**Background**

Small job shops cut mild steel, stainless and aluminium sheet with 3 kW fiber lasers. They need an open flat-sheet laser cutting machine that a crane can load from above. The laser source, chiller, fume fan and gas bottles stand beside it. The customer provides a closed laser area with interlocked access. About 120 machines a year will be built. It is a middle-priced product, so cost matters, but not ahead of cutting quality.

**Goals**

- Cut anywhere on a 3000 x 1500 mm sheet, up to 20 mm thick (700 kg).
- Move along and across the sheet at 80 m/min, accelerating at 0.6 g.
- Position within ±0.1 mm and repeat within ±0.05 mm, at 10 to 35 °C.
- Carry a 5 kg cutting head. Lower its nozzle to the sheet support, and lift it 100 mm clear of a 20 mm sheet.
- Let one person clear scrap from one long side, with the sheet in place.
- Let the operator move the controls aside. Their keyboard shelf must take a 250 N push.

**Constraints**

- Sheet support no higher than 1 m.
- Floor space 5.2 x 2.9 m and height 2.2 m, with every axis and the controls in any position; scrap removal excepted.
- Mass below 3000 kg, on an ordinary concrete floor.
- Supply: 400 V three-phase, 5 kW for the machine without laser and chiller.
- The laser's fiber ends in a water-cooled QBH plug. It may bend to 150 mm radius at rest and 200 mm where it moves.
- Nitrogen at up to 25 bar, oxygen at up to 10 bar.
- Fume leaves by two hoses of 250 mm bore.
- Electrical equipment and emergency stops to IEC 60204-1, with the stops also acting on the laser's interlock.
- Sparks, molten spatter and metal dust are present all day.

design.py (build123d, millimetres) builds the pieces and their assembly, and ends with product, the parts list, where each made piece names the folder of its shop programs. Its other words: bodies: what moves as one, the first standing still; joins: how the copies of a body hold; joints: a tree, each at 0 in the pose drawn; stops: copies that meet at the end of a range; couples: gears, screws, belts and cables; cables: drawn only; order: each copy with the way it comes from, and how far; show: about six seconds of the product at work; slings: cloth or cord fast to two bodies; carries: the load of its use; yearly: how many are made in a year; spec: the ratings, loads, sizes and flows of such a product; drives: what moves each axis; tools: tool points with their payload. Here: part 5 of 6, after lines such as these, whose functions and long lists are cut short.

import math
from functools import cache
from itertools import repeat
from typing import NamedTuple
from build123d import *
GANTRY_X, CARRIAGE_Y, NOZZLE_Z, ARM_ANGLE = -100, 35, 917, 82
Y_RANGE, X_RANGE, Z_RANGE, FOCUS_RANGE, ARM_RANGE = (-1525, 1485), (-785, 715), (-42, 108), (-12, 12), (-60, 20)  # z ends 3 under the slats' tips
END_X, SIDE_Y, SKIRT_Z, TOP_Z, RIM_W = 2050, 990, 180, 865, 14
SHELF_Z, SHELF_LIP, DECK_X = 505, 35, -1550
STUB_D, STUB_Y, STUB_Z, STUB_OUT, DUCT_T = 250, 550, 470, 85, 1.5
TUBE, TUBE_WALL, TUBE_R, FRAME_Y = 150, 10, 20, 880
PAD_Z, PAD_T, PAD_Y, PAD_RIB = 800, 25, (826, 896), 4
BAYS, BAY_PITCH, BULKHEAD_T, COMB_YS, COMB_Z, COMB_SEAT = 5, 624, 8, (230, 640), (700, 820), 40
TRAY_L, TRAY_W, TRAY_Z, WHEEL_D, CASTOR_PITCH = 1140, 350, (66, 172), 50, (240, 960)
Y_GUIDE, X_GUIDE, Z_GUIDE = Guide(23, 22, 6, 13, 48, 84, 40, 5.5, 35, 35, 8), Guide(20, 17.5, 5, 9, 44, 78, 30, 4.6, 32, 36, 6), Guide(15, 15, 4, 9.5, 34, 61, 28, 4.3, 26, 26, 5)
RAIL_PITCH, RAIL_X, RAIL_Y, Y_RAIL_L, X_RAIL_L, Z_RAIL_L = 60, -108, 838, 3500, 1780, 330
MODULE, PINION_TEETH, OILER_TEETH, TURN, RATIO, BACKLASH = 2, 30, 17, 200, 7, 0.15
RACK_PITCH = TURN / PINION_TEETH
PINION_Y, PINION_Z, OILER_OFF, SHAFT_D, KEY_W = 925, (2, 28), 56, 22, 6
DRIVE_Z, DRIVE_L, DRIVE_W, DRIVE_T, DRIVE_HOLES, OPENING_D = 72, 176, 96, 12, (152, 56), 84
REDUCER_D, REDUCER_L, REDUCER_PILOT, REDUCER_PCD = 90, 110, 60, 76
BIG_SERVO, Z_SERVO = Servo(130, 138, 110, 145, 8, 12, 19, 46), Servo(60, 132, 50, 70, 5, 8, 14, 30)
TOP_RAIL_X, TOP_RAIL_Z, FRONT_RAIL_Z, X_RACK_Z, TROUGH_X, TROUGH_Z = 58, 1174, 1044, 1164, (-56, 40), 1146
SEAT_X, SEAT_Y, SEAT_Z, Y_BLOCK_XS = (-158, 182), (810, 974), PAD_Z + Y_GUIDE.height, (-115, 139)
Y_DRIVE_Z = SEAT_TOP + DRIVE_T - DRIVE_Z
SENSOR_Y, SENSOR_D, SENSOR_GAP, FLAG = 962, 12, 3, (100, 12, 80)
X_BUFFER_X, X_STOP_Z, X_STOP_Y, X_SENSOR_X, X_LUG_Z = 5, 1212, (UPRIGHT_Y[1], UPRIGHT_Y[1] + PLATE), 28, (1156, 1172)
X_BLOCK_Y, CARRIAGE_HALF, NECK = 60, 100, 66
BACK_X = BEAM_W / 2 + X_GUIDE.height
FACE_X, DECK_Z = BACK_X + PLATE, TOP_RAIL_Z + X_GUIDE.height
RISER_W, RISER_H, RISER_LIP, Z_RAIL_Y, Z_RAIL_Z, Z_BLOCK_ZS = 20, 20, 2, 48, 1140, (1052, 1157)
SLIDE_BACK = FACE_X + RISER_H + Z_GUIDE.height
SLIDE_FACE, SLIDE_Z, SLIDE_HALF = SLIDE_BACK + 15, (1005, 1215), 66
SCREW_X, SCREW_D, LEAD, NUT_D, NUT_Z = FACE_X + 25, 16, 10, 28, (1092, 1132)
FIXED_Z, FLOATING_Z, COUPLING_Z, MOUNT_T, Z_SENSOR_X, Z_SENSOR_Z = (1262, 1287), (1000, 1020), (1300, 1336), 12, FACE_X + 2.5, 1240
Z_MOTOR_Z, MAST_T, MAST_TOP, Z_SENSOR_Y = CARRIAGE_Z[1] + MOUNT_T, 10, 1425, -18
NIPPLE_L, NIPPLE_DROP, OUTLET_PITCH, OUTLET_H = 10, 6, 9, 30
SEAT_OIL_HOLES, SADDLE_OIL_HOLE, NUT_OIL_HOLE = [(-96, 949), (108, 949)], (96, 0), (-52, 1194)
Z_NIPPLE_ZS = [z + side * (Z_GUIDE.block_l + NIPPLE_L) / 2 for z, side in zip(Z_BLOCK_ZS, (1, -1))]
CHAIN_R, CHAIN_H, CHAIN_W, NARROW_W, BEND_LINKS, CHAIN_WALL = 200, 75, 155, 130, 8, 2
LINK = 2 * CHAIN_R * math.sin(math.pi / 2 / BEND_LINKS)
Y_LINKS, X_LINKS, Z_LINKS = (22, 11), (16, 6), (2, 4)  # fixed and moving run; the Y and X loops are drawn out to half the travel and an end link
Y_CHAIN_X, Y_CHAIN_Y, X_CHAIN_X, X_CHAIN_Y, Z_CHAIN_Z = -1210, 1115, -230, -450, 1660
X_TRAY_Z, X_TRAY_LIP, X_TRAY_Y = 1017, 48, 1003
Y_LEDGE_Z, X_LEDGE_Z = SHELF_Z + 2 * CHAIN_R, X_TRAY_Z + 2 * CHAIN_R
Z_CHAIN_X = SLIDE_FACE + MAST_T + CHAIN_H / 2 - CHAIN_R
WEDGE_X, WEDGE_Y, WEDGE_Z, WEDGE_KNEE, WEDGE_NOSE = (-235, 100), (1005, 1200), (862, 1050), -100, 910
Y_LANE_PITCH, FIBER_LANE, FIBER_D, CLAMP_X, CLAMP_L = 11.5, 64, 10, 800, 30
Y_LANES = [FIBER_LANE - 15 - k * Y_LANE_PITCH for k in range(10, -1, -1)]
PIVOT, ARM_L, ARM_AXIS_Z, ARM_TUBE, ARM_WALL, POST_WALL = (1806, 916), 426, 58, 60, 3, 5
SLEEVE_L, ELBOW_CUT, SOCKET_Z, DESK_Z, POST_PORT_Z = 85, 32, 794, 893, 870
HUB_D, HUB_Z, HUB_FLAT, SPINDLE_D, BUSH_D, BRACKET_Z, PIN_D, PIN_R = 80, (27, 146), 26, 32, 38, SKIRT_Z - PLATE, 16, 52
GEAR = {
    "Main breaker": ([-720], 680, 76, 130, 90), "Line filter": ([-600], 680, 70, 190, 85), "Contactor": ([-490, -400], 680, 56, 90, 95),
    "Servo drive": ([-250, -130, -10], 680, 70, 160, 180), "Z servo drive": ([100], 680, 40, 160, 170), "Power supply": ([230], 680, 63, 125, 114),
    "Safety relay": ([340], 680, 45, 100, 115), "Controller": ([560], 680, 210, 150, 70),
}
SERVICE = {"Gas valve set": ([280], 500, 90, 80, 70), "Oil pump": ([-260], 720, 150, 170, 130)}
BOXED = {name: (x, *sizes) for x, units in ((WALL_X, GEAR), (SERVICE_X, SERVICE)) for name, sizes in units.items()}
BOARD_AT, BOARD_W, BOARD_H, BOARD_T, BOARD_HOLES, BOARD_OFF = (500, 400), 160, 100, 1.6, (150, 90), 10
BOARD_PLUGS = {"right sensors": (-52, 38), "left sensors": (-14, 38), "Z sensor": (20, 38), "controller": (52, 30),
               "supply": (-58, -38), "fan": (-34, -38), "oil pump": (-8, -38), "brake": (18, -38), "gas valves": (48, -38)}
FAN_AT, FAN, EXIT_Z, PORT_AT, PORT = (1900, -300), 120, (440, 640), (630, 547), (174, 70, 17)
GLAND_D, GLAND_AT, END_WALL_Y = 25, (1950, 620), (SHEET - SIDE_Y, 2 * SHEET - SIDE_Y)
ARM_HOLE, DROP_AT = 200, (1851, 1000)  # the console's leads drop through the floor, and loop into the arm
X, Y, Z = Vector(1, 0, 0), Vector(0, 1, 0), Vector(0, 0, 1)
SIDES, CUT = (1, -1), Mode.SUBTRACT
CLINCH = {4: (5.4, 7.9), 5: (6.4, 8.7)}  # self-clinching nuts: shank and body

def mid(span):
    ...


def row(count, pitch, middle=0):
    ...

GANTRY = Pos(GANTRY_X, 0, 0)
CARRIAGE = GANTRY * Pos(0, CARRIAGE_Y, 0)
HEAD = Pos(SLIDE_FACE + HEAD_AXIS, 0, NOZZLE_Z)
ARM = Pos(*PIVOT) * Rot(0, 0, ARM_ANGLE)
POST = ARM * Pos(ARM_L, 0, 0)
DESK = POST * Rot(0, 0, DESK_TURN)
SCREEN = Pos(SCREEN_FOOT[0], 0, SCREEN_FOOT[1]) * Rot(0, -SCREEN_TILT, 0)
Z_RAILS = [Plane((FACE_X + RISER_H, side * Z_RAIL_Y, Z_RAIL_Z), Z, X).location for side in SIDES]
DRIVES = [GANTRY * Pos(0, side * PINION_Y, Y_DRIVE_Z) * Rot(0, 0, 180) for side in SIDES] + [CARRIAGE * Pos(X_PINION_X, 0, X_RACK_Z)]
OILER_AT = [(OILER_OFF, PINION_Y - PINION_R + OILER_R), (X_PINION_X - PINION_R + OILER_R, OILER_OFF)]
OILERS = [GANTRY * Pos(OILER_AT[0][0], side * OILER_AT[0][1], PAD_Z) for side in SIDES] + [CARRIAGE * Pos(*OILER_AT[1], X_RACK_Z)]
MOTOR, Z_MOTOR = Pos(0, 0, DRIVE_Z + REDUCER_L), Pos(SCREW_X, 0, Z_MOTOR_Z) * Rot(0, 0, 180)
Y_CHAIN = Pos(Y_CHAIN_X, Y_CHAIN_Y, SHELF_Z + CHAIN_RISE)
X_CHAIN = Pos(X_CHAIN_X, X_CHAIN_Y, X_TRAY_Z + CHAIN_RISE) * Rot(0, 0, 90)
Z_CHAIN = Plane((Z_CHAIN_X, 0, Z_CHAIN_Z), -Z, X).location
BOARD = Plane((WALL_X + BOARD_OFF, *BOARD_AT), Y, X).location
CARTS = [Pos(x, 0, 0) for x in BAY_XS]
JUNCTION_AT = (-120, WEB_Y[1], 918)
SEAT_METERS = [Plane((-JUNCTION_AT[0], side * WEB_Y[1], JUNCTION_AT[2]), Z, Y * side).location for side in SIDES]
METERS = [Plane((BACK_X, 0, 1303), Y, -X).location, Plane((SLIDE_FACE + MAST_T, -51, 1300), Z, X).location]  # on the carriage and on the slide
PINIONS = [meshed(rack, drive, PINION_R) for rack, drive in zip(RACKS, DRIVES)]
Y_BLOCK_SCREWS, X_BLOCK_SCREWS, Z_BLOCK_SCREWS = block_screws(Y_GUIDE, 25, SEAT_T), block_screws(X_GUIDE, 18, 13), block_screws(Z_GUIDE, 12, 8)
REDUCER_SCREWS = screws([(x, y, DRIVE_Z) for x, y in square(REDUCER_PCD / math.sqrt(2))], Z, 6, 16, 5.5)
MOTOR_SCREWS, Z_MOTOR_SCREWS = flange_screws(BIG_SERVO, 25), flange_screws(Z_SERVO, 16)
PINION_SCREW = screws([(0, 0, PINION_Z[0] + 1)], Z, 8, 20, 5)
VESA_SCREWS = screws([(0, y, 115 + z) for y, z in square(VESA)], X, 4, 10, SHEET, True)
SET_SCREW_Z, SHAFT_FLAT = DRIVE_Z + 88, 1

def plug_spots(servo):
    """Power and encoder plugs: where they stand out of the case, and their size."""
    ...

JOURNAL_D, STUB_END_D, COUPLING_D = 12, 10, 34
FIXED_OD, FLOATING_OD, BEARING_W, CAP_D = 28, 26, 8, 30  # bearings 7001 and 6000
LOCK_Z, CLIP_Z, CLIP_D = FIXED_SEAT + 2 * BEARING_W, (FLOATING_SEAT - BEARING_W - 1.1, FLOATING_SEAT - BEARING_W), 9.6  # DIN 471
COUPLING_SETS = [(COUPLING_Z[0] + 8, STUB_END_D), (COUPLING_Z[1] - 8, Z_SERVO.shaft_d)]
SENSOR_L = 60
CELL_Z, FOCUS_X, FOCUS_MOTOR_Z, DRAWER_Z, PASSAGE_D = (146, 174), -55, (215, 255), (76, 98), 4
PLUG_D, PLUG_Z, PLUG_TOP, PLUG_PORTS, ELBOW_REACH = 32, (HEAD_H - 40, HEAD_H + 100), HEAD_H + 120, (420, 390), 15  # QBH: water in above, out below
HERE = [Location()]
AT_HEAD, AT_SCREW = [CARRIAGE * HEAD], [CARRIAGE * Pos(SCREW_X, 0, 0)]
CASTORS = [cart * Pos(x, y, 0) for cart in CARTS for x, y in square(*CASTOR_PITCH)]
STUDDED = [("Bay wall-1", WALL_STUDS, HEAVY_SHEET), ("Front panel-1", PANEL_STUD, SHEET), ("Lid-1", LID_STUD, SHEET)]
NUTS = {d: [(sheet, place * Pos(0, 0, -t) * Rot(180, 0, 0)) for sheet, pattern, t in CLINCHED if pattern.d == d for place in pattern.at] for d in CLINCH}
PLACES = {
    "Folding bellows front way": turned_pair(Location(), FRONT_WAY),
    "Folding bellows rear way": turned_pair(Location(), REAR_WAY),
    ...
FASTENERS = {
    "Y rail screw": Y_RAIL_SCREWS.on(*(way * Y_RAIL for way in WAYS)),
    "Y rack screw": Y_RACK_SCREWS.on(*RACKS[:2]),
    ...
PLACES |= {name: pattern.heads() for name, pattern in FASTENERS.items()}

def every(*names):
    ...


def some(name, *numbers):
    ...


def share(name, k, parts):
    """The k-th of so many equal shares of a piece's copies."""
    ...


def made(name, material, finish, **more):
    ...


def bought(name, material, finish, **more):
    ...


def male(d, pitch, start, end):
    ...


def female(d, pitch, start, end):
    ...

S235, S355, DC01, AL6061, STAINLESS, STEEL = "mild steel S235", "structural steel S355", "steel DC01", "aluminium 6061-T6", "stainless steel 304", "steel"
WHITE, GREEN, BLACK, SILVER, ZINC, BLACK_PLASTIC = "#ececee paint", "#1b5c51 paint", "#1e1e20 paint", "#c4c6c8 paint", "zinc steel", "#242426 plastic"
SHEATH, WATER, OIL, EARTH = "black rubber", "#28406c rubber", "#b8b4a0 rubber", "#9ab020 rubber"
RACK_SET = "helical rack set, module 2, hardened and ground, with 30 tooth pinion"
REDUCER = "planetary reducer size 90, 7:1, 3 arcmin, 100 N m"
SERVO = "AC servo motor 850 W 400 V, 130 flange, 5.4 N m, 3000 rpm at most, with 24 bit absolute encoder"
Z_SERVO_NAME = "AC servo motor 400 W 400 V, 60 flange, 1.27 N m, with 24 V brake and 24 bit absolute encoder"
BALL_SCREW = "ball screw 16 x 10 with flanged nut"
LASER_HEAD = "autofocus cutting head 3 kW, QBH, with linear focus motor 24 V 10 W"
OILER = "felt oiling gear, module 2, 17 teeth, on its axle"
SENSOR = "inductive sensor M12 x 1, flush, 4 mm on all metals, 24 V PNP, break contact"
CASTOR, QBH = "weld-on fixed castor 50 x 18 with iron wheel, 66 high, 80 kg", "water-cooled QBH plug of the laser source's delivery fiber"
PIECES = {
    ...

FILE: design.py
    "Housing web": made("Housing web", DC01, GREEN),
    "Housing end frame": made("Housing end frame", DC01, GREEN),
    "Housing foot": made("Housing foot", S235, GREEN),
    "Junction box": bought("sensor distributor, 4 x M8, without lamps, 24 V", "PBT-GF30", "#e8c020 plastic", grams=70),
    "Seat distributor": bought("piston oil distributor, 3 outlets of 0.1 ml, for 4 mm tube", "aluminium", "aluminium"),
    "Head distributor": bought("piston oil distributor, 5 outlets of 0.05 ml, for 4 mm tube", "aluminium", "aluminium"),
    "Right side plate": made("Right side plate", DC01, GREEN),
    "Window grommet": bought("snap-in rubber grommet for a 48 x 62 port", "rubber EPDM", SHEATH),
    "Left side plate": made("Left side plate", DC01, GREEN),
    "X chain tray": made("X chain tray", DC01, GREEN),
    "Y chain bracket": made("Y chain bracket", DC01, WHITE),
    "Bracket lid": made("Bracket lid", DC01, WHITE),
    "Chain spacer": made("Chain spacer", S235, WHITE),
    "Y drive plate": made("Y drive plate", AL6061, "anodised aluminium"),
    "X drive plate": made("X drive plate", AL6061, "anodised aluminium"),
    "Reducer case": bought(REDUCER, STEEL, "#9aa0a6 paint", grams=2900, threads=REDUCER_SCREWS.threads() + MOTOR_SCREWS.on(MOTOR).threads()),
    "Reducer output": bought(REDUCER, STEEL, "steel", grams=950, threads=PINION_SCREW.threads()),
    "Reducer input": bought(REDUCER, STEEL, "steel", grams=400, threads=female(6, 1, (-BIG_SERVO.shaft_d / 2, 0, SET_SCREW_Z), (-21, 0, SET_SCREW_Z))),
    "Servo case": bought(SERVO, "aluminium", "black paint", grams=3900),
    "Servo rotor": bought(SERVO, STEEL, "steel", grams=1700),
    "Input set screw": bought("ISO4026 M6x12", None, "blackened steel"),
    "Pinion": bought(RACK_SET, STEEL, "steel"),
    "Key": bought("parallel key DIN 6885 6 x 6 x 20", STEEL, "steel"),
    "End washer": bought("shaft end washer 8.4 x 32 x 4", STEEL, "blackened steel"),
    "Drive washer": bought("ISO7089 M8", None, ZINC),
    "Felt axle": bought(OILER, STEEL, "steel", threads=male(8, 1.25, 40, 52)),
    "Felt wheel": bought(OILER, "felt", "#d8d0b8 felt"),
    "X block": bought("HGH20CA linear guide block", STEEL, "steel", grams=300, threads=X_BLOCK_SCREWS.threads(X_GUIDE.tapped)),
    "Saddle": made("Saddle", AL6061, "anodised aluminium"),
    "Carriage plate": made("Carriage plate", AL6061, "anodised aluminium"),
    "Motor mount": made("Motor mount", AL6061, "anodised aluminium"),
    "Carriage rib": made("Carriage rib", AL6061, "anodised aluminium"),
    "Rail riser": made("Rail riser", AL6061, "anodised aluminium"),
    "Z rail": bought("HGR15 profile rail, 330 long", STEEL, "steel"),
    "Fixed support": bought("BK12 fixed support housing", STEEL, "blackened steel", threads=female(CAP_D, 1, (SCREW_X, 0, FIXED_Z[1]), (SCREW_X, 0, LOCK_Z))),
    "Support cap": bought("threaded retaining ring M30 x 1", STEEL, "blackened steel", threads=male(CAP_D, 1, LOCK_Z, FIXED_Z[1])),
    "Fixed outer ring": bought("angular contact ball bearing 7001, 12 x 28 x 8", STEEL, "steel"),
    "Floating outer ring": bought("deep groove ball bearing 6000, 10 x 26 x 8", STEEL, "steel"),
    "Fixed inner ring": bought("angular contact ball bearing 7001, 12 x 28 x 8", STEEL, "steel"),
    "Floating inner ring": bought("deep groove ball bearing 6000, 10 x 26 x 8", STEEL, "steel"),
    "Floating support": bought("BF12 floating support housing", STEEL, "blackened steel"),
    "Circlip": bought("circlip DIN 471 10 x 1", "spring steel", "blackened steel", flexible=True),
    "Lower bumper": bought("polyurethane stop ring 17 x 28 x 23", "TPU", "#c89030 rubber"),
    "Upper bumper": bought("polyurethane stop ring 17 x 28 x 12", "TPU", "#c89030 rubber"),
    "Z servo case": bought(Z_SERVO_NAME, "aluminium", "black paint", grams=1200),
    "Z sensor": bought(SENSOR, "brass", "nickel", grams=30, threads=male(SENSOR_D, 1, 1, SENSOR_L - 8)),
    "Z sensor nut": bought("sensor lock nut M12 x 1", "brass", "nickel", threads=female(SENSOR_D, 1, (0, 0, 0), (0, 0, 4))),
    "Carriage end frame": made("Carriage end frame", DC01, BLACK),
    "Motor box": made("Motor box", DC01, WHITE),
    "Chain ledge": made("Chain ledge", S235, WHITE),
    "Hood": made("Hood", DC01, GREEN),
    "Hood roof": made("Hood roof", DC01, GREEN),
    "Spark shield": made("Spark shield", DC01, SILVER),
    "Arm cover": made("Arm cover", DC01, GREEN),
    "Chain anchor": made("Chain anchor", S235, WHITE),
    "Face plate": made("Face plate", DC01, WHITE),
    "Z servo rotor": bought(Z_SERVO_NAME, STEEL, "steel", grams=500),
    "Ball screw": bought(BALL_SCREW, STEEL, "steel", threads=male(JOURNAL_D, 1, LOCK_Z - 1, LOCK_Z + 12)),
    "Bearing nut": bought("bearing lock nut M12 x 1", STEEL, "blackened steel", threads=female(JOURNAL_D, 1, (0, 0, LOCK_Z), (0, 0, LOCK_Z + 11))),
    "Coupling": bought("jaw coupling 34 x 36, bores 10 and 14", "aluminium", "aluminium", threads=[t for z, d in COUPLING_SETS for t in female(5, 0.8, (d / 2, 0, z), (COUPLING_D / 2, 0, z))]),
    "Coupling set screw": bought("ISO4026 M5x10", None, "blackened steel"),
    "Z block": bought("HGH15CA linear guide block", STEEL, "steel", grams=180, threads=Z_BLOCK_SCREWS.threads(Z_GUIDE.tapped)),
    "Ball nut": bought(BALL_SCREW, STEEL, "steel"),
    "Nut block": made("Nut block", AL6061, "anodised aluminium"),
    "Slide plate": made("Slide plate", AL6061, "anodised aluminium"),
    "Chain mast": made("Chain mast", AL6061, "anodised aluminium"),
    "Head body": bought(LASER_HEAD, "aluminium", "anodised aluminium", grams=2700),
    "Window drawer": bought(LASER_HEAD, "aluminium", "#1838c8 paint"),
    "Focus lamp": bought(LASER_HEAD, "PC", "#1838c8 plastic"),
    "Lower window": bought(LASER_HEAD, "glass", "clear"),
    "Upper window": bought(LASER_HEAD, "glass", "clear"),
    "Collimating lens": bought(LASER_HEAD, "glass", "clear"),
    "Fiber socket": bought(LASER_HEAD, "stainless steel", "stainless steel"),
    "Fiber plug": bought(QBH, "stainless steel", "stainless steel", grams=350),
    "Plug fitting": bought(QBH, "brass", "nickel"),
    "Sensor cone": bought(LASER_HEAD, "aluminium", "anodised aluminium"),
    "Lock ring": bought(LASER_HEAD, "stainless steel", "stainless steel"),
    "Ceramic ring": bought(LASER_HEAD, "ceramic", "white plastic"),
    "Nozzle": bought(LASER_HEAD, "copper", "copper"),
    "Elbow fitting": bought(LASER_HEAD, "brass", "nickel"),
    "Gas fitting": bought(LASER_HEAD, "brass", "nickel"),
    "Focus motor": bought(LASER_HEAD, STEEL, "black paint", grams=140),
    "Lens cell": bought(LASER_HEAD, "aluminium", "black paint"),
    "Focus lens": bought(LASER_HEAD, "glass", "clear"),
    "Stop pin": made("Stop pin", S355, BLACK),
    "Wave washer": bought("wave spring washer 32 x 44, 3 high when free", "spring steel", "blackened steel"),
    "Swivel retainer": made("Swivel retainer", S235, ZINC),
    "Swivel hub": made("Swivel hub", S235, SILVER),
    "Swivel bush": bought("flanged bronze bush 32 x 38 x 30", "sintered bronze", "bronze"),
    "Lug pin": made("Lug pin", S355, SILVER),
    "Arm tube": made("Arm tube", S235, SILVER),
    "Arm socket": made("Arm socket", S235, SILVER),
    "Elbow sleeve": made("Elbow sleeve", S235, SILVER),
    "Elbow corner": made("Elbow corner", S235, SILVER),
    "Console post": made("Console post", S235, SILVER),
    "Post head": made("Post head", S235, SILVER),
    "Arm grommet": bought("snap-in rubber grommet 22 x 18", "rubber EPDM", SHEATH),
    "Post grommet": bought("snap-in rubber grommet 22 x 18 for a 4 mm wall", "rubber EPDM", SHEATH),

    "Keyboard shelf": made("Keyboard shelf", S355, SILVER),
    "Screen stand": made("Screen stand", DC01, SILVER),
    "Stand cover": made("Stand cover", DC01, SILVER),
    "Screen": bought("21.5 inch touch monitor, VESA 100, 24 V 25 W", "ABS", "#2c2c2e plastic", grams=4200, threads=VESA_SCREWS.threads()),
    "Stop button": bought("emergency stop button 22 mm, two break contacts, 24 V, sealed, short body with keyed socket", "PA6", "red plastic", grams=50, threads=male(22, 1.5, 0, -14)),
    "Reset button": bought("reset push button 22 mm, make contact, 24 V, sealed, short body with keyed socket", "PA6", "blue plastic", grams=35, threads=male(22, 1.5, 0, -14)),
    "Key switch": bought("laser key switch 22 mm, two make contacts, 24 V, sealed, short body with keyed socket", "PA6", BLACK_PLASTIC, grams=60, threads=male(22, 1.5, 0, -14)),
    "Button nut": bought("lock nut M22 x 1.5", "PA6", BLACK_PLASTIC, threads=female(22, 1.5, (0, 0, 0), (0, 0, -6))),
    **{name: {"bought": pattern.name(), "finish": "zinc steel" if pattern.button else "blackened steel"} for name, pattern in FASTENERS.items()},
}

ON_GANTRY = every("Folding bellows right beam", "Folding bellows left beam", "Cable carrier X", "Y block", "Seat base", "Seat upright", "Y block screw", "Beam", "Beam screw", "X rail",
    "X rail screw", "X rack", "X rack screw", "X buffer", "Y sensor", "Y sensor nut", "X sensor", "X sensor nut", "Seat apron", "Apron screw", "Way end frame",
    "Way frame screw", "X stop", "Striker", "Striker screw", "Beam dowel", "Seat distributor", "Beam grommet", "End housing", "Housing frame", "Housing web", "Housing end frame", "Housing foot",
    "Web screw", "Housing foot screw", "Junction box", "Junction screw", "Right side plate", "Window grommet", "Left side plate", "Side plate screw", "X chain tray",
    "Tray screw", "Y chain bracket", "Bracket lid", "Chain spacer", "Bracket screw", "Y drive plate")
ON_CARRIAGE = every("Cable carrier Z", "X drive plate", "X block", "Saddle", "Carriage plate", "Motor mount", "Carriage rib", "Rail riser", "X block screw", "Saddle screw", "Rib screw",
    "Rib end screw", "Z rail", "Z rail screw", "Fixed support", "Support cap", "Fixed outer ring", "Floating outer ring", "Floating support", "Lower bumper",
    "Upper bumper", "Support screw", "Mount screw", "Z servo case", "Z motor screw", "Z sensor", "Z sensor nut", "Carriage end frame", "Neck screw", "Motor box",
    "Chain ledge", "Hood", "Hood roof", "Spark shield", "Arm cover", "Chain anchor", "Face plate", "Box screw", "Hood screw")
ON_SLIDE = every("Z block", "Ball nut", "Nut block", "Slide plate", "Chain mast", "Nut screw", "Z block screw", "Nut block screw", "Mast screw", "Head screw", "Head body",
    "Window drawer", "Lower window", "Upper window", "Collimating lens", "Fiber socket", "Fiber plug", "Sensor cone", "Lock ring", "Ceramic ring", "Nozzle",
    "Elbow fitting", "Gas fitting", "Plug fitting", "Focus lamp", "Focus motor")
ON_CONSOLE = every("Swivel hub", "Swivel bush", "Lug pin", "Arm tube", "Elbow sleeve", "Elbow corner", "Console post", "Post head", "Arm grommet", "Socket screw", "Keyboard shelf",
    "Screen stand", "Stand cover", "Screen", "Screen screw", "Stand screw", "Arm socket", "Sleeve screw", "Post grommet", "Reset button", "Key switch")
UNITS = ("right", "left", "cross")
UNIT_CASES = [[copy for name in ("Reducer case", "Servo case", "Reducer screw", "Motor screw", "Drive washer", "Drive screw", "Felt axle") for copy in share(name, k, 3)] for k in range(3)]
BODIES = {
    "bed": [],
    "gantry": ON_GANTRY + UNIT_CASES[0] + UNIT_CASES[1] + share("Y chain screw", 1, 2) + share("X chain screw", 0, 2) + share("Distributor screw", 0, 2) + ["Temperature sensor-2", "Temperature sensor screw-2"],
    "carriage": ON_CARRIAGE + UNIT_CASES[2] + share("X chain screw", 1, 2) + share("Z chain screw", 0, 2) + ["Head distributor-1"] + share("Distributor screw", 2, 4),
    "slide": ON_SLIDE + share("Z chain screw", 1, 2) + ["Head distributor-2"] + share("Distributor screw", 3, 4),
    "lens cell": every("Lens cell", "Focus lens"),
    "z screw": every("Z servo rotor", "Ball screw", "Bearing nut", "Coupling", "Coupling set screw", "Fixed inner ring", "Floating inner ring", "Circlip"),
    "console": ON_CONSOLE + ["Stop button-1"] + some("Button nut", 1, 2, 3),
}
CLINCHES = [(f"Clinch nut M{d}-{k + 1}", sheet) for d in CLINCH for k, (sheet, _) in enumerate(NUTS[d])]
STUDS = list(zip(every("Earth stud"), (sheet for sheet, pattern, _ in STUDDED for _ in pattern.at)))
for members in BODIES.values():
    members += [clinch for clinch, sheet in CLINCHES if sheet in members]
JOINTS = [
    {"name": "y", "type": "slide", "on": "bed", "moves": "gantry", "at": (GANTRY_X, RAIL_Y, PAD_Z + 15), "axis": X, "range": Y_RANGE},
    {"name": "x", "type": "slide", "on": "gantry", "moves": "carriage", "at": (GANTRY_X + TOP_RAIL_X, CARRIAGE_Y, TOP_RAIL_Z + 12), "axis": Y, "range": X_RANGE},
    {"name": "z", "type": "slide", "on": "carriage", "moves": "slide", "at": (CARRIAGE * Z_RAILS[0] * Pos(0, 0, 10)).position, "axis": Z, "range": Z_RANGE},
    {"name": "focus", "type": "slide", "on": "slide", "moves": "lens cell", "at": (AT_HEAD[0] * Pos(0, 0, mid(CELL_Z))).position, "axis": Z, "range": FOCUS_RANGE},
    {"name": "z screw", "type": "hinge", "on": "carriage", "moves": "z screw", "at": (AT_SCREW[0] * Pos(0, 0, mid(FIXED_Z))).position, "axis": Z},
    {"name": "swivel", "type": "hinge", "on": "bed", "moves": "console", "at": (*PIVOT, mid(HUB_Z)), "axis": Z, "range": ARM_RANGE, "holds_by": ["Wave washer-1", "Swivel bush-2"]},
]
COUPLES = [{"follows": "z screw", "drive": "z", "ratio": -360 / LEAD, "between": ["Ball screw-1", "Ball nut-1"], "unit": True}]
for k, (unit, link, axis, rack, sense) in enumerate(zip(UNITS, ("gantry", "gantry", "carriage"), "yyx", every("Y rack", "X rack"), (-1, 1, 1))):
    for part, names, place in (("pinion", ("Reducer output", "Pinion", "Key", "End washer", "Pinion screw"), DRIVES[k] * Pos(0, 0, DRIVE_Z)),
                               ("rotor", ("Servo rotor", "Reducer input", "Input set screw"), DRIVES[k] * MOTOR), ("oiler", ("Felt wheel",), OILERS[k] * Pos(0, 0, 12))):
        BODIES[f"{unit} {part}"] = [f"{name}-{k + 1}" for name in names]
        JOINTS.append({"name": f"{unit} {part}", "type": "hinge", "on": link, "moves": f"{unit} {part}", "at": place.position, "axis": Z})
    COUPLES += [{"follows": f"{unit} pinion", "drive": axis, "ratio": sense * 360 / TURN, "between": [f"Pinion-{k + 1}", rack], "unit": True},
                {"follows": f"{unit} rotor", "drive": f"{unit} pinion", "ratio": RATIO, "between": [f"Reducer input-{k + 1}", f"Reducer output-{k + 1}"], "unit": True},
                {"follows": f"{unit} oiler", "drive": axis, "ratio": sense * 360 / OILER_TEETH / RACK_PITCH, "between": [f"Felt wheel-{k + 1}", rack]}]
for k, bay in enumerate(CARTS):
    BODIES[f"cart {k + 1}"] = [copy for name in ("Scrap tray", "Cart handle", "Castor fork") for copy in share(name, k, BAYS)]
    JOINTS.append({"name": f"cart {k + 1}", "type": "slide", "on": "bed", "moves": f"cart {k + 1}", "at": (bay * Pos(0, 0, TRAY_Z[1] - 10)).position, "axis": -Y,
                   "range": (0, SIDE_Y + TRAY_L / 2), "comes_out": True})
for k, (wheel, castor) in enumerate(zip(every("Castor wheel"), CASTORS)):
    BODIES[f"wheel {k + 1}"] = [wheel]
    JOINTS.append({"name": f"wheel {k + 1}", "type": "hinge", "on": f"cart {k // 4 + 1}", "moves": f"wheel {k + 1}", "at": (castor * Pos(0, 0, WHEEL_D / 2)).position, "axis": X})


def joined(kind, ones, others):
    """Joins the copies pair by pair; a single name stands for all of its side."""
    return [[a, b, kind] for a, b in zip(*(repeat(side) if isinstance(side, str) else side for side in (ones, others)))]


def welded(*names):
    """Each piece welded to the next, copy by copy."""
    return [join for a, b in zip(names, names[1:]) for join in joined("weld", every(a), every(b))]


WALLS = every("Bulkhead", "Front bulkhead")
JOINS = [
    # the bed: MAG fillet welds
    *welded("Foot plate", "Leg"), *welded("Post", "Lower tube"), *welded("Rail pad", "Top tube", "Mirrored rail pad", "Rail pad"), *joined("weld", every("Stop pin"), "Console bracket-1"),
    *joined("weld", every("Leg"), every("Top tube") * 3), *joined("weld", every("Post"), some("Top tube", 1, 1, 2, 2)),
    *joined("weld", every("Lower tube") * 2, some("Leg", 1, 3, 2, 4, 3, 5, 4, 6)),
    *joined("weld", every("Cross tube"), [*some("Lower tube", 1, 1), "Leg-3", *some("Lower tube", 2, 2), "Leg-5", "Leg-1", "Top tube-1"]),
    *joined("weld", every("Cross tube"), [*some("Lower tube", 3, 3), "Leg-4", *some("Lower tube", 4, 4), "Leg-6", "Leg-2", "Top tube-2"]),
    *joined("weld", WALLS, every("Cross tube")), *(join for tube in every("Top tube") for join in joined("weld", WALLS, tube)),
    *(join for name in ("Fume duct", "Hopper side") for end in (0, 1) for join in joined("weld", every(name), WALLS[end:end + BAYS] * 2)),
    *welded("Fume duct", "Hopper side", "End chute"), *joined("weld", every("End chute"), WALLS[:-1] + WALLS[1:]), *welded("Exhaust stub", "Plenum"), *joined("weld", every("Plenum"), WALLS[0]),
    *joined("weld", every("Cart guide") * 2, every("Hopper side")), *joined("weld", every("Cart guide"), some("Lower tube", 3, 3, 4, 4, 4)), ["Service plate-1", "Cross tube-7", "weld"],
    *(join for half in (0, 1) for wall in WALLS[3 * half:3 * half + 3] for join in joined("weld", share("Slat carrier", half, 2), wall)),
    *joined("weld", share("Slat carrier", 0, 2), share("Slat carrier", 1, 2)),
    *(join for name in ("Limit flag", "Stop block") for join in joined("weld", every(name), some("Top tube", 1, 1, 2, 2))), ["Console bracket-1", "Leg-5", "weld"],
    *(join for half in (0, 1) for comb in share("Slat carrier", half, 2) for join in joined("rests", share("Slat", half, 2), comb)),
    *welded("Cart handle", "Scrap tray"), *(join for k, tray in enumerate(every("Scrap tray")) for join in joined("weld", share("Castor fork", k, BAYS), tray)),
    # sheet work: TIG corner welds and plug welds
    *(join for k, panel in enumerate(every("Right rear panel", "Right front panel", "Left front panel", "Left rear panel")) for join in joined("weld", share("Panel clip", k, 4), panel)),
    *welded("Rear shelf", "Right rear panel"), *welded("Front shelf", "Right front panel"),
    *welded("Corner panel", "Bay wall", "Bay floor"), *welded("Corner panel", "Bay floor"), *joined("weld", every("Bay stay", "Way pocket", "End wall"), "Bay wall-1"), *welded("End wall", "Bay floor"), *welded("Lid", "Lid rim"),
    *welded("Seat base", "Seat upright", "X stop"), *welded("Housing frame", "End housing", "Housing web"), *welded("Housing end frame", "End housing"),
    *joined("weld", every("Housing foot"), some("End housing", 1, 1, 2, 2)), *welded("Lug pin", "Swivel hub"),
    *welded("Bracket lid", "Y chain bracket", "Chain spacer"), *welded("Chain anchor", "Motor box", "Chain ledge"), *welded("Hood", "Hood roof"),
    *welded("Swivel hub", "Arm socket", "Arm tube", "Elbow sleeve"), *joined("weld", every("Elbow sleeve"), "Elbow corner-1"), ["Elbow sleeve-2", "Console post-1", "weld"],
    *welded("Post head", "Keyboard shelf", "Screen stand"),
    # trim on acrylic foam tape
    ["Fascia-1", "Front panel-1", "glue"], *joined("glue", every("Face plate", "Spark shield"), "Hood-1"),
    ["Fascia-1", "Corner panel-1", "glue"],
    *joined("glue", every("Folding bellows front way", "Folding bellows rear way"), every("Way end frame")),
    *joined("glue", every("Folding bellows front way"), every("Way pocket")), *joined("glue", every("Folding bellows rear way"), "Rear panel-1"),
    *(join for frame in ("Carriage end frame", "Housing end frame") for join in joined("glue", every("Folding bellows right beam", "Folding bellows left beam"), every(frame))),
    # The fixed bearings are a push fit, clamped by their nut and cap; the floating one is tight on the screw and slides in its housing.
    *joined("glue", every("Lower bumper", "Upper bumper"), every("Floating support", "Fixed support")), ["Floating inner ring-1", "Ball screw-1", "press"],
    *joined("press", every("Swivel bush"), "Swivel hub-1"), *([insert, sheet, "press"] for insert, sheet in CLINCHES + STUDS),
    *joined("press", every("Panel stud"), "Left front panel-1"), *joined("press", every("Beam dowel"), some("Seat upright", 1, 1, 2, 2)),
    *joined("snap", every("Arm grommet", "Post grommet", "Port grommet", "Window grommet", "Beam grommet", "Filler plug"),
            every("Arm tube", "Post head", "Right front panel", "Right side plate", "Housing web", "Rear deck")),
    ["Fiber plug-1", "Fiber socket-1", "rests"],
]


def put(copies_, way=Z, travel=300, **more):
    return {"put": [copies_] if isinstance(copies_, str) else copies_, "from": way, "travel": travel, **more}


def moved(copies_, *path):
    return {"put": [copies_] if isinstance(copies_, str) else copies_, "path": path}


def driven(*names, only=None):
    """Steps for screws and nuts, each along its own axis; those that point the same way go in together."""
    steps = {}
    for name in names:
        for copy, place in zip(every(name), PLACES[name]):
            if only is None or copy in only:
                way = tuple(round(v, 4) + 0.0 for v in place.z_axis.direction)
                steps.setdefault((name, way), put([], way, 12 + (FASTENERS[name].length if name in FASTENERS else 0)))["put"].append(copy)
    return list(steps.values())


def group(name, *steps):
    return {"group": name, "steps": steps}


def clinched(sheet, way=Z):
    """A sheet, with the nuts and earth studs that are pressed into it."""
    nuts, studs = ([insert for insert, host in inserts if host == sheet] for inserts in (CLINCHES, STUDS))
    lugs, locks = ([stud.replace("stud", part) for stud in studs] for part in ("lug", "nut"))
    return [put(sheet, way), *driven("Clinch nut M4", "Clinch nut M5", only=nuts), *({**step, "from": -Vector(step["from"])} for step in driven("Earth stud", only=studs)),
            *driven("Earth lug", only=lugs), *driven("Earth nut", only=locks)]


def fitted(sheet, way, *more):
    """The same on the bench, and then onto the machine."""
    return [group(sheet.lower(), *clinched(sheet), *more), put(f"@{sheet.lower()}", way)]


def sides(name, travel=300, way=Y):
    """The right copies from the right, the left ones from the left."""
    return [put(share(name, k, 2), way * side, travel) for k, side in enumerate(SIDES)]


def drive_unit(k):
    one = lambda *names: [copy for name in names for copy in share(name, k, 3)]
    key_way, screw_way = PINIONS[k].x_axis.direction, -DRIVES[k].x_axis.direction
    return group(f"{UNITS[k]} drive", put(every("Y drive plate", "X drive plate")[k]), put(one("Reducer case", "Reducer output", "Reducer input"), Z, 120),
                 *driven("Reducer screw", only=one("Reducer screw")), put(one("Key"), key_way, 100), put(one("Pinion"), -Z, 40), put(one("End washer"), -Z, 20),
                 *driven("Pinion screw", only=one("Pinion screw")), put(one("Servo case", "Servo rotor"), Z, 60), *driven("Motor screw", only=one("Motor screw")),
                 put(one("Input set screw"), screw_way, 80))


def clamp_drive(k):
    return [put(share("Drive washer", k, 3), Z, 20), *driven("Drive screw", only=share("Drive screw", k, 3))]


def seat(k):
    side, n = SIDES[k], k + 1
    return [group(f"{UNITS[k]} seat", put(f"Seat base-{n}"), put(f"Seat upright-{n}"), put(f"X stop-{n}", Y * side), put([f"Felt axle-{n}", f"Felt wheel-{n}"], -Z, 60),
                  put(share("Y sensor", k, 2), Z, 80), put(share("Y sensor nut", k, 2), -Z, 60), put(share("Striker", k, 2), -Z, 20), *driven("Striker screw", only=share("Striker screw", k, 2)),
                  put(f"X buffer-{n}", -Y * side, 40), put(f"X sensor-{n}", Z, 90), put(f"X sensor nut-{n}", -Z, 20)),
            moved(f"@{UNITS[k]} seat", Y * (6 * side), Z * 500)]


def housing(k):
    out, n = Y * SIDES[k], k + 1
    return [group(f"{UNITS[k]} housing", put(f"End housing-{n}"), put(f"Housing end frame-{n}", out), *clinched(f"Housing web-{n}", -Z), put(f"Housing frame-{n}", out),
                  put(share("Housing foot", k, 2), -Z, 40), put([f"Junction box-{n}", f"Seat distributor-{n}", f"Beam grommet-{n}"], out),
                  *driven("Junction screw", "Distributor screw", only=share("Junction screw", k, 2) + share("Distributor screw", k, 4))),
            put(f"@{UNITS[k]} housing", out), *driven("Web screw", "Housing foot screw", only=share("Web screw", k, 2) + share("Housing foot screw", k, 2)),
            drive_unit(k), put(f"@{UNITS[k]} drive", out, 400), *clamp_drive(k)]


def cart(k):
    return [group(f"cart {k + 1}", put(f"Scrap tray-{k + 1}"), put(f"Cart handle-{k + 1}", -Y), put(share("Castor fork", k, BAYS) + share("Castor wheel", k, BAYS), -Z, 30)),
            put(f"@cart {k + 1}", -Y, 1700)]


def clad(k, name, out, *more):
    return [group(name.lower(), put(every(name)), put(share("Panel clip", k, 4), -out), *more), put(f"@{name.lower()}", out)]


ARM_WAY, SCREEN_WAY, DESK_WAY = ARM.x_axis.direction, (DESK * SCREEN).x_axis.direction, DESK.x_axis.direction
ORDER = [
    # the bed, on trestles until its feet are in; each stud is locked in its pad with retaining compound
    put(every("Leg")), put(every("Foot plate"), -Z, 50), *sides("Lower tube"), put(every("Post")), put(every("Cross tube")[:-1], Z, 600), put(every("Top tube")),
    put(WALLS, Z, 600), put(every("Fume duct", "Plenum", "Service plate"), Z, 600), put(every("Exhaust stub"), Z, 600), put("Cross tube-8"), put(every("Hopper side"), Z, 700),
    put(every("End chute"), Z, 700), put(every("Cart guide"), -Z, 50), put(share("Slat carrier", 0, 2)), put(share("Slat carrier", 1, 2)),
    put(every("Rail pad", "Limit flag", "Stop block")), put(every("Mirrored rail pad")), put("Console bracket-1", X), put(every("Stop pin"), -Z, 50),
    *(step for k in range(1, 7) for step in (group(f"foot {k}", put(f"Foot pad-{k}"), put(f"Foot stud-{k}", Z, 50), put(f"Foot nut-{k}", Z, 70)), put(f"@foot {k}", -Z, 60))),
    *clinched("Service plate-1")[1:], moved(every(*SERVICE), X * 100, Z * 600), moved(every("Service screw"), X * 150, Z * 600),
    put(every("Y rail")), *driven("Y rail screw"), put(every("Y rack")), *driven("Y rack screw"), put(some("Y block", 1, 2), X, 2400), put(some("Y block", 3, 4), X, 2200), *driven("Y buffer"),
    put("Temperature sensor-1", Y), *driven("Temperature sensor screw", only=["Temperature sensor screw-1"]),
    # the gantry: the seats float on their blocks until the beam is screwed, squared and dowelled
    *seat(0), *seat(1), put(every("Seat apron")), *driven("Apron screw"), put(every("Slat")[:-4]),
    put("Beam-1", X, 400), *driven("Beam screw"), *sides("Beam dowel", 50), *driven("Y block screw"),
    put(share("Way end frame", 0, 2), X, 30), put(share("Way end frame", 1, 2), -X, 30), *driven("Way frame screw"),
    put("X rail-1"), put("X rail-2", X), put("X rack-1"), *driven("X rail screw", "X rack screw"), put(some("X block", 2, 4), Y, 1100), put(some("X block", 1, 3), Y, 1000),
    *fitted("X chain tray-1", -X), *driven("Tray screw"),
    put("Temperature sensor-2", -X), *driven("Temperature sensor screw", only=["Temperature sensor screw-2"]),
    # the carriage and slide
    group("saddle", put("Saddle-1"), put(["Felt axle-3", "Felt wheel-3"], -Z, 60), put(every("Carriage rib")), *driven("Rib screw")), moved("@saddle", X * 6, Z * 300),
    *driven("X block screw", only=share("X block screw", 0, 2)), put("Carriage plate-1", X), *driven("X block screw", only=share("X block screw", 1, 2)), *driven("Saddle screw", "Rib end screw"),
    put("Z sensor-1", X, 80), put("Z sensor nut-1", -X, 60), put("Head distributor-1", -X), *driven("Distributor screw", only=share("Distributor screw", 2, 4)),
    drive_unit(2), moved("@cross drive", X * 6, Z * 400), *clamp_drive(2),
    put(every("Rail riser"), X), put(every("Z rail"), X), *driven("Z rail screw"), put(some("Z block", 1, 3), Z, 400), put(some("Z block", 2, 4), Z, 300),
    group("ball screw", put(every("Ball screw", "Ball nut")), put("Nut block-1", -Z, 150), *driven("Nut screw"), put("Upper bumper-1", Z, 100), put("Fixed support-1", Z, 80),
          *(put([f"Fixed inner ring-{k}", f"Fixed outer ring-{k}"], Z, 70) for k in (1, 2)), put("Support cap-1", Z, 50), put("Bearing nut-1", Z, 50),
          put("Lower bumper-1", -Z, 60), put("Floating support-1", -Z, 40), put(every("Floating inner ring", "Floating outer ring"), -Z, 30), put("Circlip-1", -Z, 20),
          put("Coupling-1", Z, 40)),
    put("@ball screw", X), *driven("Support screw"), put("Motor mount-1"), *driven("Mount screw"), put(every("Z servo case", "Z servo rotor")), *driven("Z motor screw"),
    put(every("Coupling set screw"), X, 60), put("Slide plate-1", X), *driven("Z block screw", "Nut block screw"), put("Chain mast-1", X), *driven("Mast screw"),
    put("Head distributor-2", X), *driven("Distributor screw", only=share("Distributor screw", 3, 4)),
    put([copy for name, piece in PIECES.items() if piece.get("bought") == LASER_HEAD for copy in every(name)], X), *driven("Head screw"), put(every("Fiber plug", "Plug fitting"), Z, 50),
    *sides("Carriage end frame", 100), *driven("Neck screw"), put(every("Folding bellows right beam", "Folding bellows left beam"), Z, 400),
    *housing(0), *housing(1), *fitted("Right side plate-1", Y, put("Window grommet-1", Y, 12)), put("Left side plate-1", -Y), *driven("Side plate screw"),
    group("motor box", *clinched("Motor box-1"), *clinched("Chain ledge-1"), *clinched("Chain anchor-1")), put("@motor box", -X, 700), *driven("Box screw"),
    # the front box and the electrics
    group("front box", *clinched("Bay floor-1"), *clinched("Bay wall-1", -X), put("Corner panel-1", Y), put(every("Bay stay", "Way pocket"), X, 30), put("End wall-1", -Y),
          put(every(*GEAR), X, 400), *driven("Switchgear screw"), put(every("Standoff"), X, 20), put("Terminal board-1", X, 40), *driven("Board screw"),
          put("Fan-1", Z, 100), *driven("Fan screw"),
          put(every("Gland", "Mains inlet"), -Z, 70), put(every("Gland nut", "Inlet nut"), Z, 70)),
    put("@front box", X, 500), *driven("Bay screw"), put("Earth lug-5", X, 20), *driven("Earth screw"), *fitted("Front panel-1", X), *driven("Panel screw"), put("Fascia-1", X + Y),
    # the cladding
    *fitted("Rear deck-1", Z, put("Filler plug-1", Z, 12)), *fitted("Rear panel-1", -X, put("Stop button-2", -X, 60), put("Button nut-4", X, 60)), *driven("Rear panel screw", "Deck screw"),
    *clad(0, "Right rear panel", Y, put("Rear shelf-1", Y)), *clad(1, "Right front panel", Y, *clinched("Front shelf-1", Y), put("Port grommet-1", Y, 12)),
    *clad(2, "Left front panel", -Y, put(every("Panel stud"), -Y, 20)), *clad(3, "Left rear panel", -Y),
    *driven("Clip screw", "Skirt screw", "Panel nut"), put("Main switch-1", -X, 80), moved("Switch nut-1", X * 70, Z * 300),
    put("Line clamp-1"), *driven("Clamp screw"), put(every("Folding bellows front way", "Folding bellows rear way")),
    # chains and covers
    group("chain bracket", put("Y chain bracket-1"), put("Chain spacer-1"), put("Bracket lid-1")), put("@chain bracket", Y), *driven("Bracket screw"),
    moved("Cable carrier Y-1", -X * 1600, Z * 600), *driven("Y chain screw"), put("Cable carrier X-1", -Y, 2400), *driven("X chain screw"),
    put("Cable carrier Z-1", Z, 400), *driven("Z chain screw"),
    # with all leads laid and plugged
    moved("Arm cover-1", Z * 135, Y * 300), group("hood", put("Hood-1"), put("Hood roof-1"), put("Face plate-1", X), put(every("Spark shield"), -X)), put("@hood", X), *driven("Hood screw"),
    # the console
    group("console", put("Swivel hub-1"), put("Arm socket-1", ARM_WAY), put("Arm tube-1", ARM_WAY), put("Elbow sleeve-1", ARM_WAY), put("Elbow corner-1", ARM_WAY),
          put("Elbow sleeve-2"), put("Console post-1"), *driven("Sleeve screw"),
          put("Lug pin-1", ARM_WAY, 40), put("Swivel bush-1", -Z, 40), put("Swivel bush-2", Z, 40), put("Arm grommet-1", Z, 20),
          put("Wave washer-1", Z, 15), put("Swivel spindle-1", Z, 150), put("Swivel retainer-1", -Z, 15), *driven("Swivel screw")),
    moved("@console", -Y * 80, X * 700), moved("Spindle screw-1", Z * 60, X * 120, Z * 700), *fitted("Lid-1", Z, put("Lid rim-1", -Z)), *driven("Lid screw"), put(every("Slat")[-4:], Z, 200),
    group("desk", put("Post head-1"), put("Keyboard shelf-1"), *clinched("Screen stand-1"), put("Screen-1", SCREEN_WAY), *driven("Screen screw"),
          put(["Stop button-1", "Reset button-1", "Key switch-1"], Z, 60), put(some("Button nut", 1, 2, 3), -Z, 60), put("Stand cover-1", -DESK_WAY), *driven("Stand screw")),
    put("@desk"), *driven("Socket screw", "Post grommet"), *(step for k in range(BAYS) for step in cart(k)),
]


# ---------------------------------------------------------------- cables and hoses
# 400 V three-phase, 16 A: inlet, main switch, breaker, line filter, then (a) two contactors in series, which feed the four servo drives, and (b) the power supply.
# Earth: the inlet's core has a stud of its own; from a second stud, leads go to the bed, the front panel, the lid and the carriage. The motors are earthed by their cables.
# 24 V, 10 A from the power supply: safety relay, terminal board, and the controller, which passes it on to screen, head and the drives' logic.
# The board (4 A fuse) feeds fan, oil pump, gas valves and sensors, and the Z brake by way of a safety contact. The controller sets the oxygen's pressure.
# Right, left and cross motors (8.5 A peak, 4 x 1.5 mm2) and encoders: servo drives 1, 2 and 3. Z motor (5.5 A peak) and encoder: the Z servo drive.
# Limit sensors: two distributors and the Z lead, into the board's seven opto inputs. Focus motor and height probe: the controller. EtherCAT links it to the drives.
# Temperature sensors: the bed's has its own lead to the controller; the beam's takes the right distributor's fourth port, and the board passes it on.
# The two stop buttons lie in series in both channels of the safety relay, for a category 1 stop. Its instant contacts open the laser's interlock, start the drives' quick stop
# (80 m/min to rest in 0.1 s) and have the controller shut the gas; 0.3 s later its delayed ones cut both contactors, the drives' torque enable and the Z brake's coil.
# Only the reset button pulls it in again, by way of the contactors' mirror contacts. The key switch lies in the laser's interlock.
# Laser source, chiller and bottles stand apart. The fiber and the water hoses come to the clamp on the shelf, the gases from below to the valve set; none enters the front box.
# The fiber bends at R150 where it lies still and R200 where it moves. The water passes the fiber's plug, then the head's two jackets.
# The pump feeds four distributors, and these the twelve guide blocks, the ball nut and the three felt wheels.
# Each lead is one line with all its cores, and where leads cross in a bundle they pass through each other; the ties that hold them to the frame are left out

def laid(body, frame, radius, *points):
    """A run through corners, each rounded as far as its legs allow: points and headings on one body."""
    spots = [(frame * Pos(point)).position for point in points]
    legs = [b - a for a, b in zip(spots, spots[1:])]
    wants = [0, *(radius * math.tan(math.radians(a.get_angle(b)) / 2) for a, b in zip(legs, legs[1:])), 0]
    fits = [min(1, (leg.length - 1) / (a + b + 1e-9)) for leg, a, b in zip(legs, wants, wants[1:])]
    run = [[body, spots[0], legs[0].normalized()]]
    for k in range(1, len(legs)):
        reach = wants[k] * min(fits[k - 1:k + 1])
        run += [[body, spots[k] + leg.normalized() * (sign * reach), leg.normalized()] for sign, leg in ((-1, legs[k - 1]), (1, legs[k])) if reach > 0.1]
    return run + [[body, spots[-1], legs[-1].normalized()]]


def in_chain(bodies, frame, across, out):
    """Round an energy chain's bend, in one lane."""
    marks = [(bodies[k > 2], frame * Rot(0, 45 * k, 0) * Pos(0, across, -CHAIN_R - out)) for k in range(5)]
    return [[body, place.position, -place.x_axis.direction] for body, place in marks]


def terminal(name, top, k=0, y=0, depth=0.5):
    x, ys, z, _, height, deep = BOXED[name]
    return Vector(x + depth * deep, ys[k] + y, z + (height if top else -height) / 2)


def from_gear(name, top=False, k=0, y=0, depth=0.5):
    return [terminal(name, top, k, y, depth)]


def from_board(plug):
    pad = (BOARD * Pos(*BOARD_PLUGS[plug], BOARD_T + 8)).position
    return [pad, pad + X * 50]


def from_gland(x):
    return [Vector(GLAND_AT[0] + x, GLAND_AT[1], SKIRT_Z - 28)]


def from_service(name, top, y, x, z):
    """From a unit on the service plate, over the right exhaust stub to the side frame."""
    start = terminal(name, top, y=y)
    return [start, *(Vector(*spot) for spot in ((start.X, start.Y, z), (x, start.Y, z), (x, STUB_Y + STUB_D / 2 + 60, z)))]


def from_clamp(out):
    return [Vector(CLAMP_X + CLAMP_L / 2, Y_CHAIN_Y + Y_LANES[-1], SHELF_Z + CHAIN_H / 2 - out)]


def to_rear(d, start, y, z, end):
    """From the front box, behind the right cladding, to the rear of the bed."""
    spots = [Vector(point.X, across, z) for point, acrosses in ((start[-1], (start[-1].Y, y)), (end[-1], (y,))) for across in acrosses]
    return {"d": d, "finish": SHEATH, "through": laid("bed", HERE[0], 3.5 * d, *start, *spots, *end[::-1])}


def in_bay(d, start, z, end, finish=SHEATH):
    """From one terminal to another by way of a level run at z."""
    level = [Vector(point.X, point.Y, z) for point in (start[-1], end[-1])]
    return {"d": d, "finish": finish, "through": laid("bed", HERE[0], 3.5 * d, *start, *level, *end[::-1])}


def to_gantry(k, d, start, turn, loop_z):
    """Lead k of the trunk: behind the cladding and out by the port, or from the clamp; then through the Y chain and up in its bracket."""
    gap_y, gap_z, turn_x, out = FRAME_Y + TUBE / 2 + 5.5 + 10 * (k % 3), PORT_AT[1] + 24 - 8 * (k // 3), row(11, 10, PORT_AT[0])[k // 2], 6 - 12 * (k % 2)
    y, low, high, top = Y_CHAIN_Y + Y_LANES[k // 2], SHELF_Z + CHAIN_H / 2 - out, Y_LEDGE_Z + CHAIN_H / 2 + out, start[-1]
    port = [(top.X, top.Y, gap_z), (top.X, gap_y, gap_z), (turn_x, gap_y, gap_z), (turn_x, y, low)] if top.Y < SIDE_Y else []
    fixed = laid("bed", HERE[0], 3.5 * d, *start, *port, (Y_FIXED_END, y, low))
    return fixed + in_chain(("bed", "gantry"), Y_CHAIN, Y_LANES[k // 2], out), [(Y_MOVING_END, y, high), (turn - out, y, high), (turn - out, y, loop_z - out)]


def to_housing(k, d, start, window, *rest, finish=SHEATH):
    """On through the window into the right end housing."""
    run, loop = to_gantry(k, d, start, WEDGE_KNEE + 14, 1014)
    u, z = window
    return {"d": d, "finish": finish, "through": run + laid("gantry", GANTRY, 3.5 * d, *loop, (u, WEDGE_Y[0] + 25, z), *rest)}


def to_carriage(k, d, start, lane, *rest, finish=SHEATH):
    """On along the tray, through the X chain and into the motor box."""
    (across, out), (run, loop) = lane, to_gantry(k, d, start, Y_MOVING_END + 42, 1036)
    u, z, low, high = X_CHAIN_X - across, loop[-1][2], X_TRAY_Z + CHAIN_H / 2 - out, X_LEDGE_Z + CHAIN_H / 2 + out
    run += laid("gantry", GANTRY, 3.5 * d, *loop, (u, 960, z), (u, 860, low), (u, X_FIXED_END, low))
    run += in_chain(("gantry", "carriage"), GANTRY * X_CHAIN, across, out)
    run += laid("carriage", CARRIAGE, 3.5 * d, (u, BOX_ENTRY, high), (u, BOX_LANE, high), *rest)
    return {"d": d, "finish": finish, "through": run}


def to_head(k, d, start, lanes, *rest, finish=SHEATH):
    """On over the Z chain's arch, inside the fiber, and down to the head; the last points are in the head's frame."""
    across, radius, z = lanes[1], CHAIN_R - 12, X_LEDGE_Z + 25
    rear = Z_CHAIN_X - radius
    cable = to_carriage(k, d, start, (lanes[0], 0), *[(rear, BOX_LANE, z)] * (BOX_LANE - across > 7 * d), (rear, across, z), (rear, across, Z_CHAIN_Z - Z_LINKS[0] * LINK), finish=finish)
    mouth = Vector(Z_CHAIN_X + radius - HEAD.position.X, across, Z_CHAIN_Z - (Z_LINKS[1] - 1) * LINK - NOZZLE_Z + 20)
    cable["through"] += in_chain(("carriage", "slide"), CARRIAGE * Z_CHAIN, across, radius - CHAIN_R) + laid("slide", AT_HEAD[0], 3.5 * d, mouth, mouth - Z * 20, *rest)
    return cable


def fiber():
    """From the clamp to the head in an outer lane of each chain. It leaves the Y and X chains by their open last links, in one bend each."""
    y, u, lane, reach = Y_CHAIN_Y + FIBER_LANE, X_CHAIN_X + 50, BOX_ENTRY - LINK + FIBER_R, FIBER_R + 2
    y_low, y_high, x_low, x_high = (z + CHAIN_H / 2 for z in (SHELF_Z, Y_LEDGE_Z, X_TRAY_Z, X_LEDGE_Z))
    knee = y - (x_low - y_high) / math.tan(math.radians(30))
    run = laid("bed", HERE[0], FIBER_R, (CLAMP_X + CLAMP_L / 2, y, y_low), (Y_FIXED_END, y, y_low)) + in_chain(("bed", "gantry"), Y_CHAIN, FIBER_LANE, 0)
    run += laid("gantry", GANTRY, FIBER_R, (u - reach, y, y_high), (u, y, y_high), (u, knee, x_low), (u, X_FIXED_END, x_low))
    run += in_chain(("gantry", "carriage"), GANTRY * X_CHAIN, X_CHAIN_X - u, 0)
    run += laid("carriage", CARRIAGE, FIBER_R, (u, lane - reach, x_high), (u, lane, x_high), (u, lane, x_high + reach))
    rear = Z_CHAIN_X - u
    for k in range(5):  # over the arch it drifts to the head's axis
        turn = k * math.pi / 4
        place = CARRIAGE * Z_CHAIN * Rot(0, 45 * k, 0) * Pos(0, lane * (1 + math.cos(turn)) / 2, -rear)
        run.append([("carriage", "slide")[k > 2], place.position, (-place.x_axis.direction - Y * (lane * math.sin(turn) / 2 / rear)).normalized()])
    return {"d": FIBER_D, "finish": "yellow rubber", "through": run + [["slide", (AT_HEAD[0] * Pos(0, 0, PLUG_TOP)).position, -Z]]}


def outlet(meter, k, count, out):
    """The tip of a distributor's outlet, and a point before it."""
    return [(meter * Pos(row(count, OUTLET_PITCH)[k], 0, OUTLET_H + z)).position for z in (0, out)]


def feed(meter, back):
    return [(meter * Pos(23 + x, 0, 14)).position for x in (back, 0)]


def oil_lines(body, frame, runs):
    return [{"d": 4, "finish": OIL, "through": laid(body, frame, 12, *run)} for run in runs]


def seat_oil(k):
    """To the felt wheel and both blocks, through the seat."""
    side, meter, z, tip = SIDES[k], SEAT_METERS[k], PAD_Z + Y_GUIDE.height - NIPPLE_DROP, (Y_GUIDE.block_l + NIPPLE_L) / 2
    (rear, y), (front, _), (back, fore) = *SEAT_OIL_HOLES, (Y_BLOCK_XS[0] + tip, Y_BLOCK_XS[1] - tip)
    runs = [[(front, y + 2.5, 909), (front, y + 2.5, z), (85, y - 5, z), (OILER_AT[0][0] + 5, OILER_AT[0][1] + 5, z)],
            [(front, y - 2.5, 918), (front, y - 2.5, z), (fore, 920, z), (fore, RAIL_Y + 4, z)],
            [(120, 978, 927), (rear, 978, 915), (rear, y, 890), (rear, y, z), (back, 925, z), (back, RAIL_Y + 4, z)]]
    return oil_lines("gantry", GANTRY, [[*outlet(meter, n, 3, 15), *((x, side * across, high) for x, across, high in run)] for n, run in enumerate(runs)])


def carriage_oil():
    """Through the saddle to the two front blocks, the two top blocks and the felt wheel."""
    x, z, y = SADDLE_OIL_HOLE[0], DECK_Z - NIPPLE_DROP, X_BLOCK_Y - (X_GUIDE.block_l + NIPPLE_L) / 2
    front = lambda side: ((x + 4, side * 3), [(x + 4, side * 3, 1180), (BACK_X - NIPPLE_DROP, side * y, 1100), (BACK_X - NIPPLE_DROP, side * y, FRONT_RAIL_Z + 4)])
    top = lambda side: ((x - 1, side * 5.5), [(x - 1, side * 5.5, z), (78, side * 8, z), (TOP_RAIL_X + 3, side * (y - 2), z)])
    felt = ((x - 4, 0), [(x - 4, 0, z), (25, 0, z), (OILER_AT[1][0] + 6, OILER_OFF - 4, z)])
    runs = [front(-1), top(-1), felt, top(1), front(1)]
    return oil_lines("carriage", CARRIAGE, [[*outlet(METERS[0], n, 5, 14), (BACK_X - OUTLET_H - 14, hole[1] * 3, 1275), (*hole, 1255), *run] for n, (hole, run) in enumerate(runs)])


def slide_oil():
    """Down beside the head, and through the slide plate to the four blocks and the ball nut."""
    nipple, nut_z, over = SLIDE_BACK - NIPPLE_DROP + 4, NUT_Z[1] + 5, NOZZLE_Z + 331
    lanes, left = row(5, 5, SLIDE_FACE + MAST_T + OUTLET_H + 24), METERS[1].position.Y
    runs = [[(x, left, over), (x - 14, left + 22, over), (x - 14, 66, over), (x - 14, 66, z + 30), (x - 14, Z_RAIL_Y, z), (nipple, Z_RAIL_Y, z)] for x, z in zip(lanes, Z_NIPPLE_ZS[::-1])]
    runs += [[(lanes[2], *NUT_OIL_HOLE), (nipple - 7, *NUT_OIL_HOLE), (nipple - 7, -26, NUT_OIL_HOLE[1]), (nipple - 4, -27, nut_z), (SCREW_X + 3.5, -27, nut_z)]]
    runs += [[(x, -Z_RAIL_Y, z), (nipple, -Z_RAIL_Y, z)] for x, z in zip(lanes[3:], Z_NIPPLE_ZS[::-1])]
    return oil_lines("slide", CARRIAGE, [[*outlet(METERS[1], n, 5, 14 + 5 * n), *run] for n, run in enumerate(runs)])


def into(spot, *way):
    """The last straight down into a fitting of the head."""
    return [*way, (spot[0], 49, spot[1] + 40), (spot[0], 49, spot[1] + 10)]


def rear_plug(side, n):
    spot, size = plug_spots(BIG_SERVO)[n]
    z = Y_DRIVE_Z + DRIVE_Z + REDUCER_L + spot.Z
    return [(-142, side * PINION_Y, z), (-spot.X - size - 9, side * PINION_Y, z)]


def side_plug(frame, servo, n, up=0):
    spot, size = plug_spots(servo)[n]
    x, _, z = (frame * Pos(spot + X * (size / 2 + 3))).position
    return [(x, BOX_LANE, z + up), (x, size / 2, z + up)]


def to_junction(side, x, z):
    return [(JUNCTION_AT[0] + x, side * (JUNCTION_AT[1] + y), JUNCTION_AT[2] + z) for y in (55, 22)]


def to_meter(k):
    y, (above, inlet) = SIDES[k] * 984, feed(SEAT_METERS[k], 18)
    return [(-100, y, 905), (above.X + 12, y, 905), (above.X + 12, SIDES[k] * 930, above.Z), above, inlet]


def across_beam(u, z):
    return [(u, 905, z), (u, 875, X_TRAY_Z + 12), (u, -860, X_TRAY_Z + 12)]

def sensor_leads(side):
    (rear, front), top, y = Y_BLOCK_XS, PAD_Z + SENSOR_GAP + SENSOR_L, side * SENSOR_Y
    tail, box = DECK_Z - SENSOR_GAP - SENSOR_L, (JUNCTION_AT[0] + 12, side * (JUNCTION_AT[1] + 12))
    runs = [[(rear, y, top), (rear, y, JUNCTION_AT[2] - 16), to_junction(side, 5, -16)[1]],
            [(front, y, top), (front, y, 890), (front, side * 990, 890), (-130, side * 990, 890), *to_junction(side, -10, -12)],
            [*((X_SENSOR_X, side * mid(X_STOP_Y), z) for z in (tail, tail - 15)), (X_SENSOR_X, side * 900, tail - 15), (-80, side * 900, tail - 15), (-80, box[1], 1095), (-80, box[1], 1010),
             (*box, 975), (*box, JUNCTION_AT[2] + 23)]]
    return [{"d": 4, "finish": SHEATH, "through": laid("gantry", GANTRY, 14, *run)} for run in runs]


def to_console(d, start, lane, *rest):
    """Through the floor, in a slack loop into the arm, round the elbow and up the post; the last points are in the post's frame."""
    (x, y), top, z = lane, start[-1], EXIT_Z[0] + 40
    drop, loop_z, hole = (DROP_AT[0] - y, DROP_AT[1] + x), 120 + y, ARM_HOLE - ARM_L + x
    fixed = laid("bed", HERE[0], 3.5 * d, *start, (top.X, top.Y, z), (*drop, z), (*drop, loop_z), (drop[0] + 60, drop[1] + 25, loop_z))
    moving = laid("console", POST, 3.5 * d, (hole, y - 45, loop_z), (hole, y, loop_z), (hole, y, ARM_AXIS_Z - x),
                  (-ELBOW_CUT, y, ARM_AXIS_Z - x), (x, y, ARM_AXIS_Z + ELBOW_CUT), *rest)
    return {"d": d, "finish": SHEATH, "through": fixed + moving}
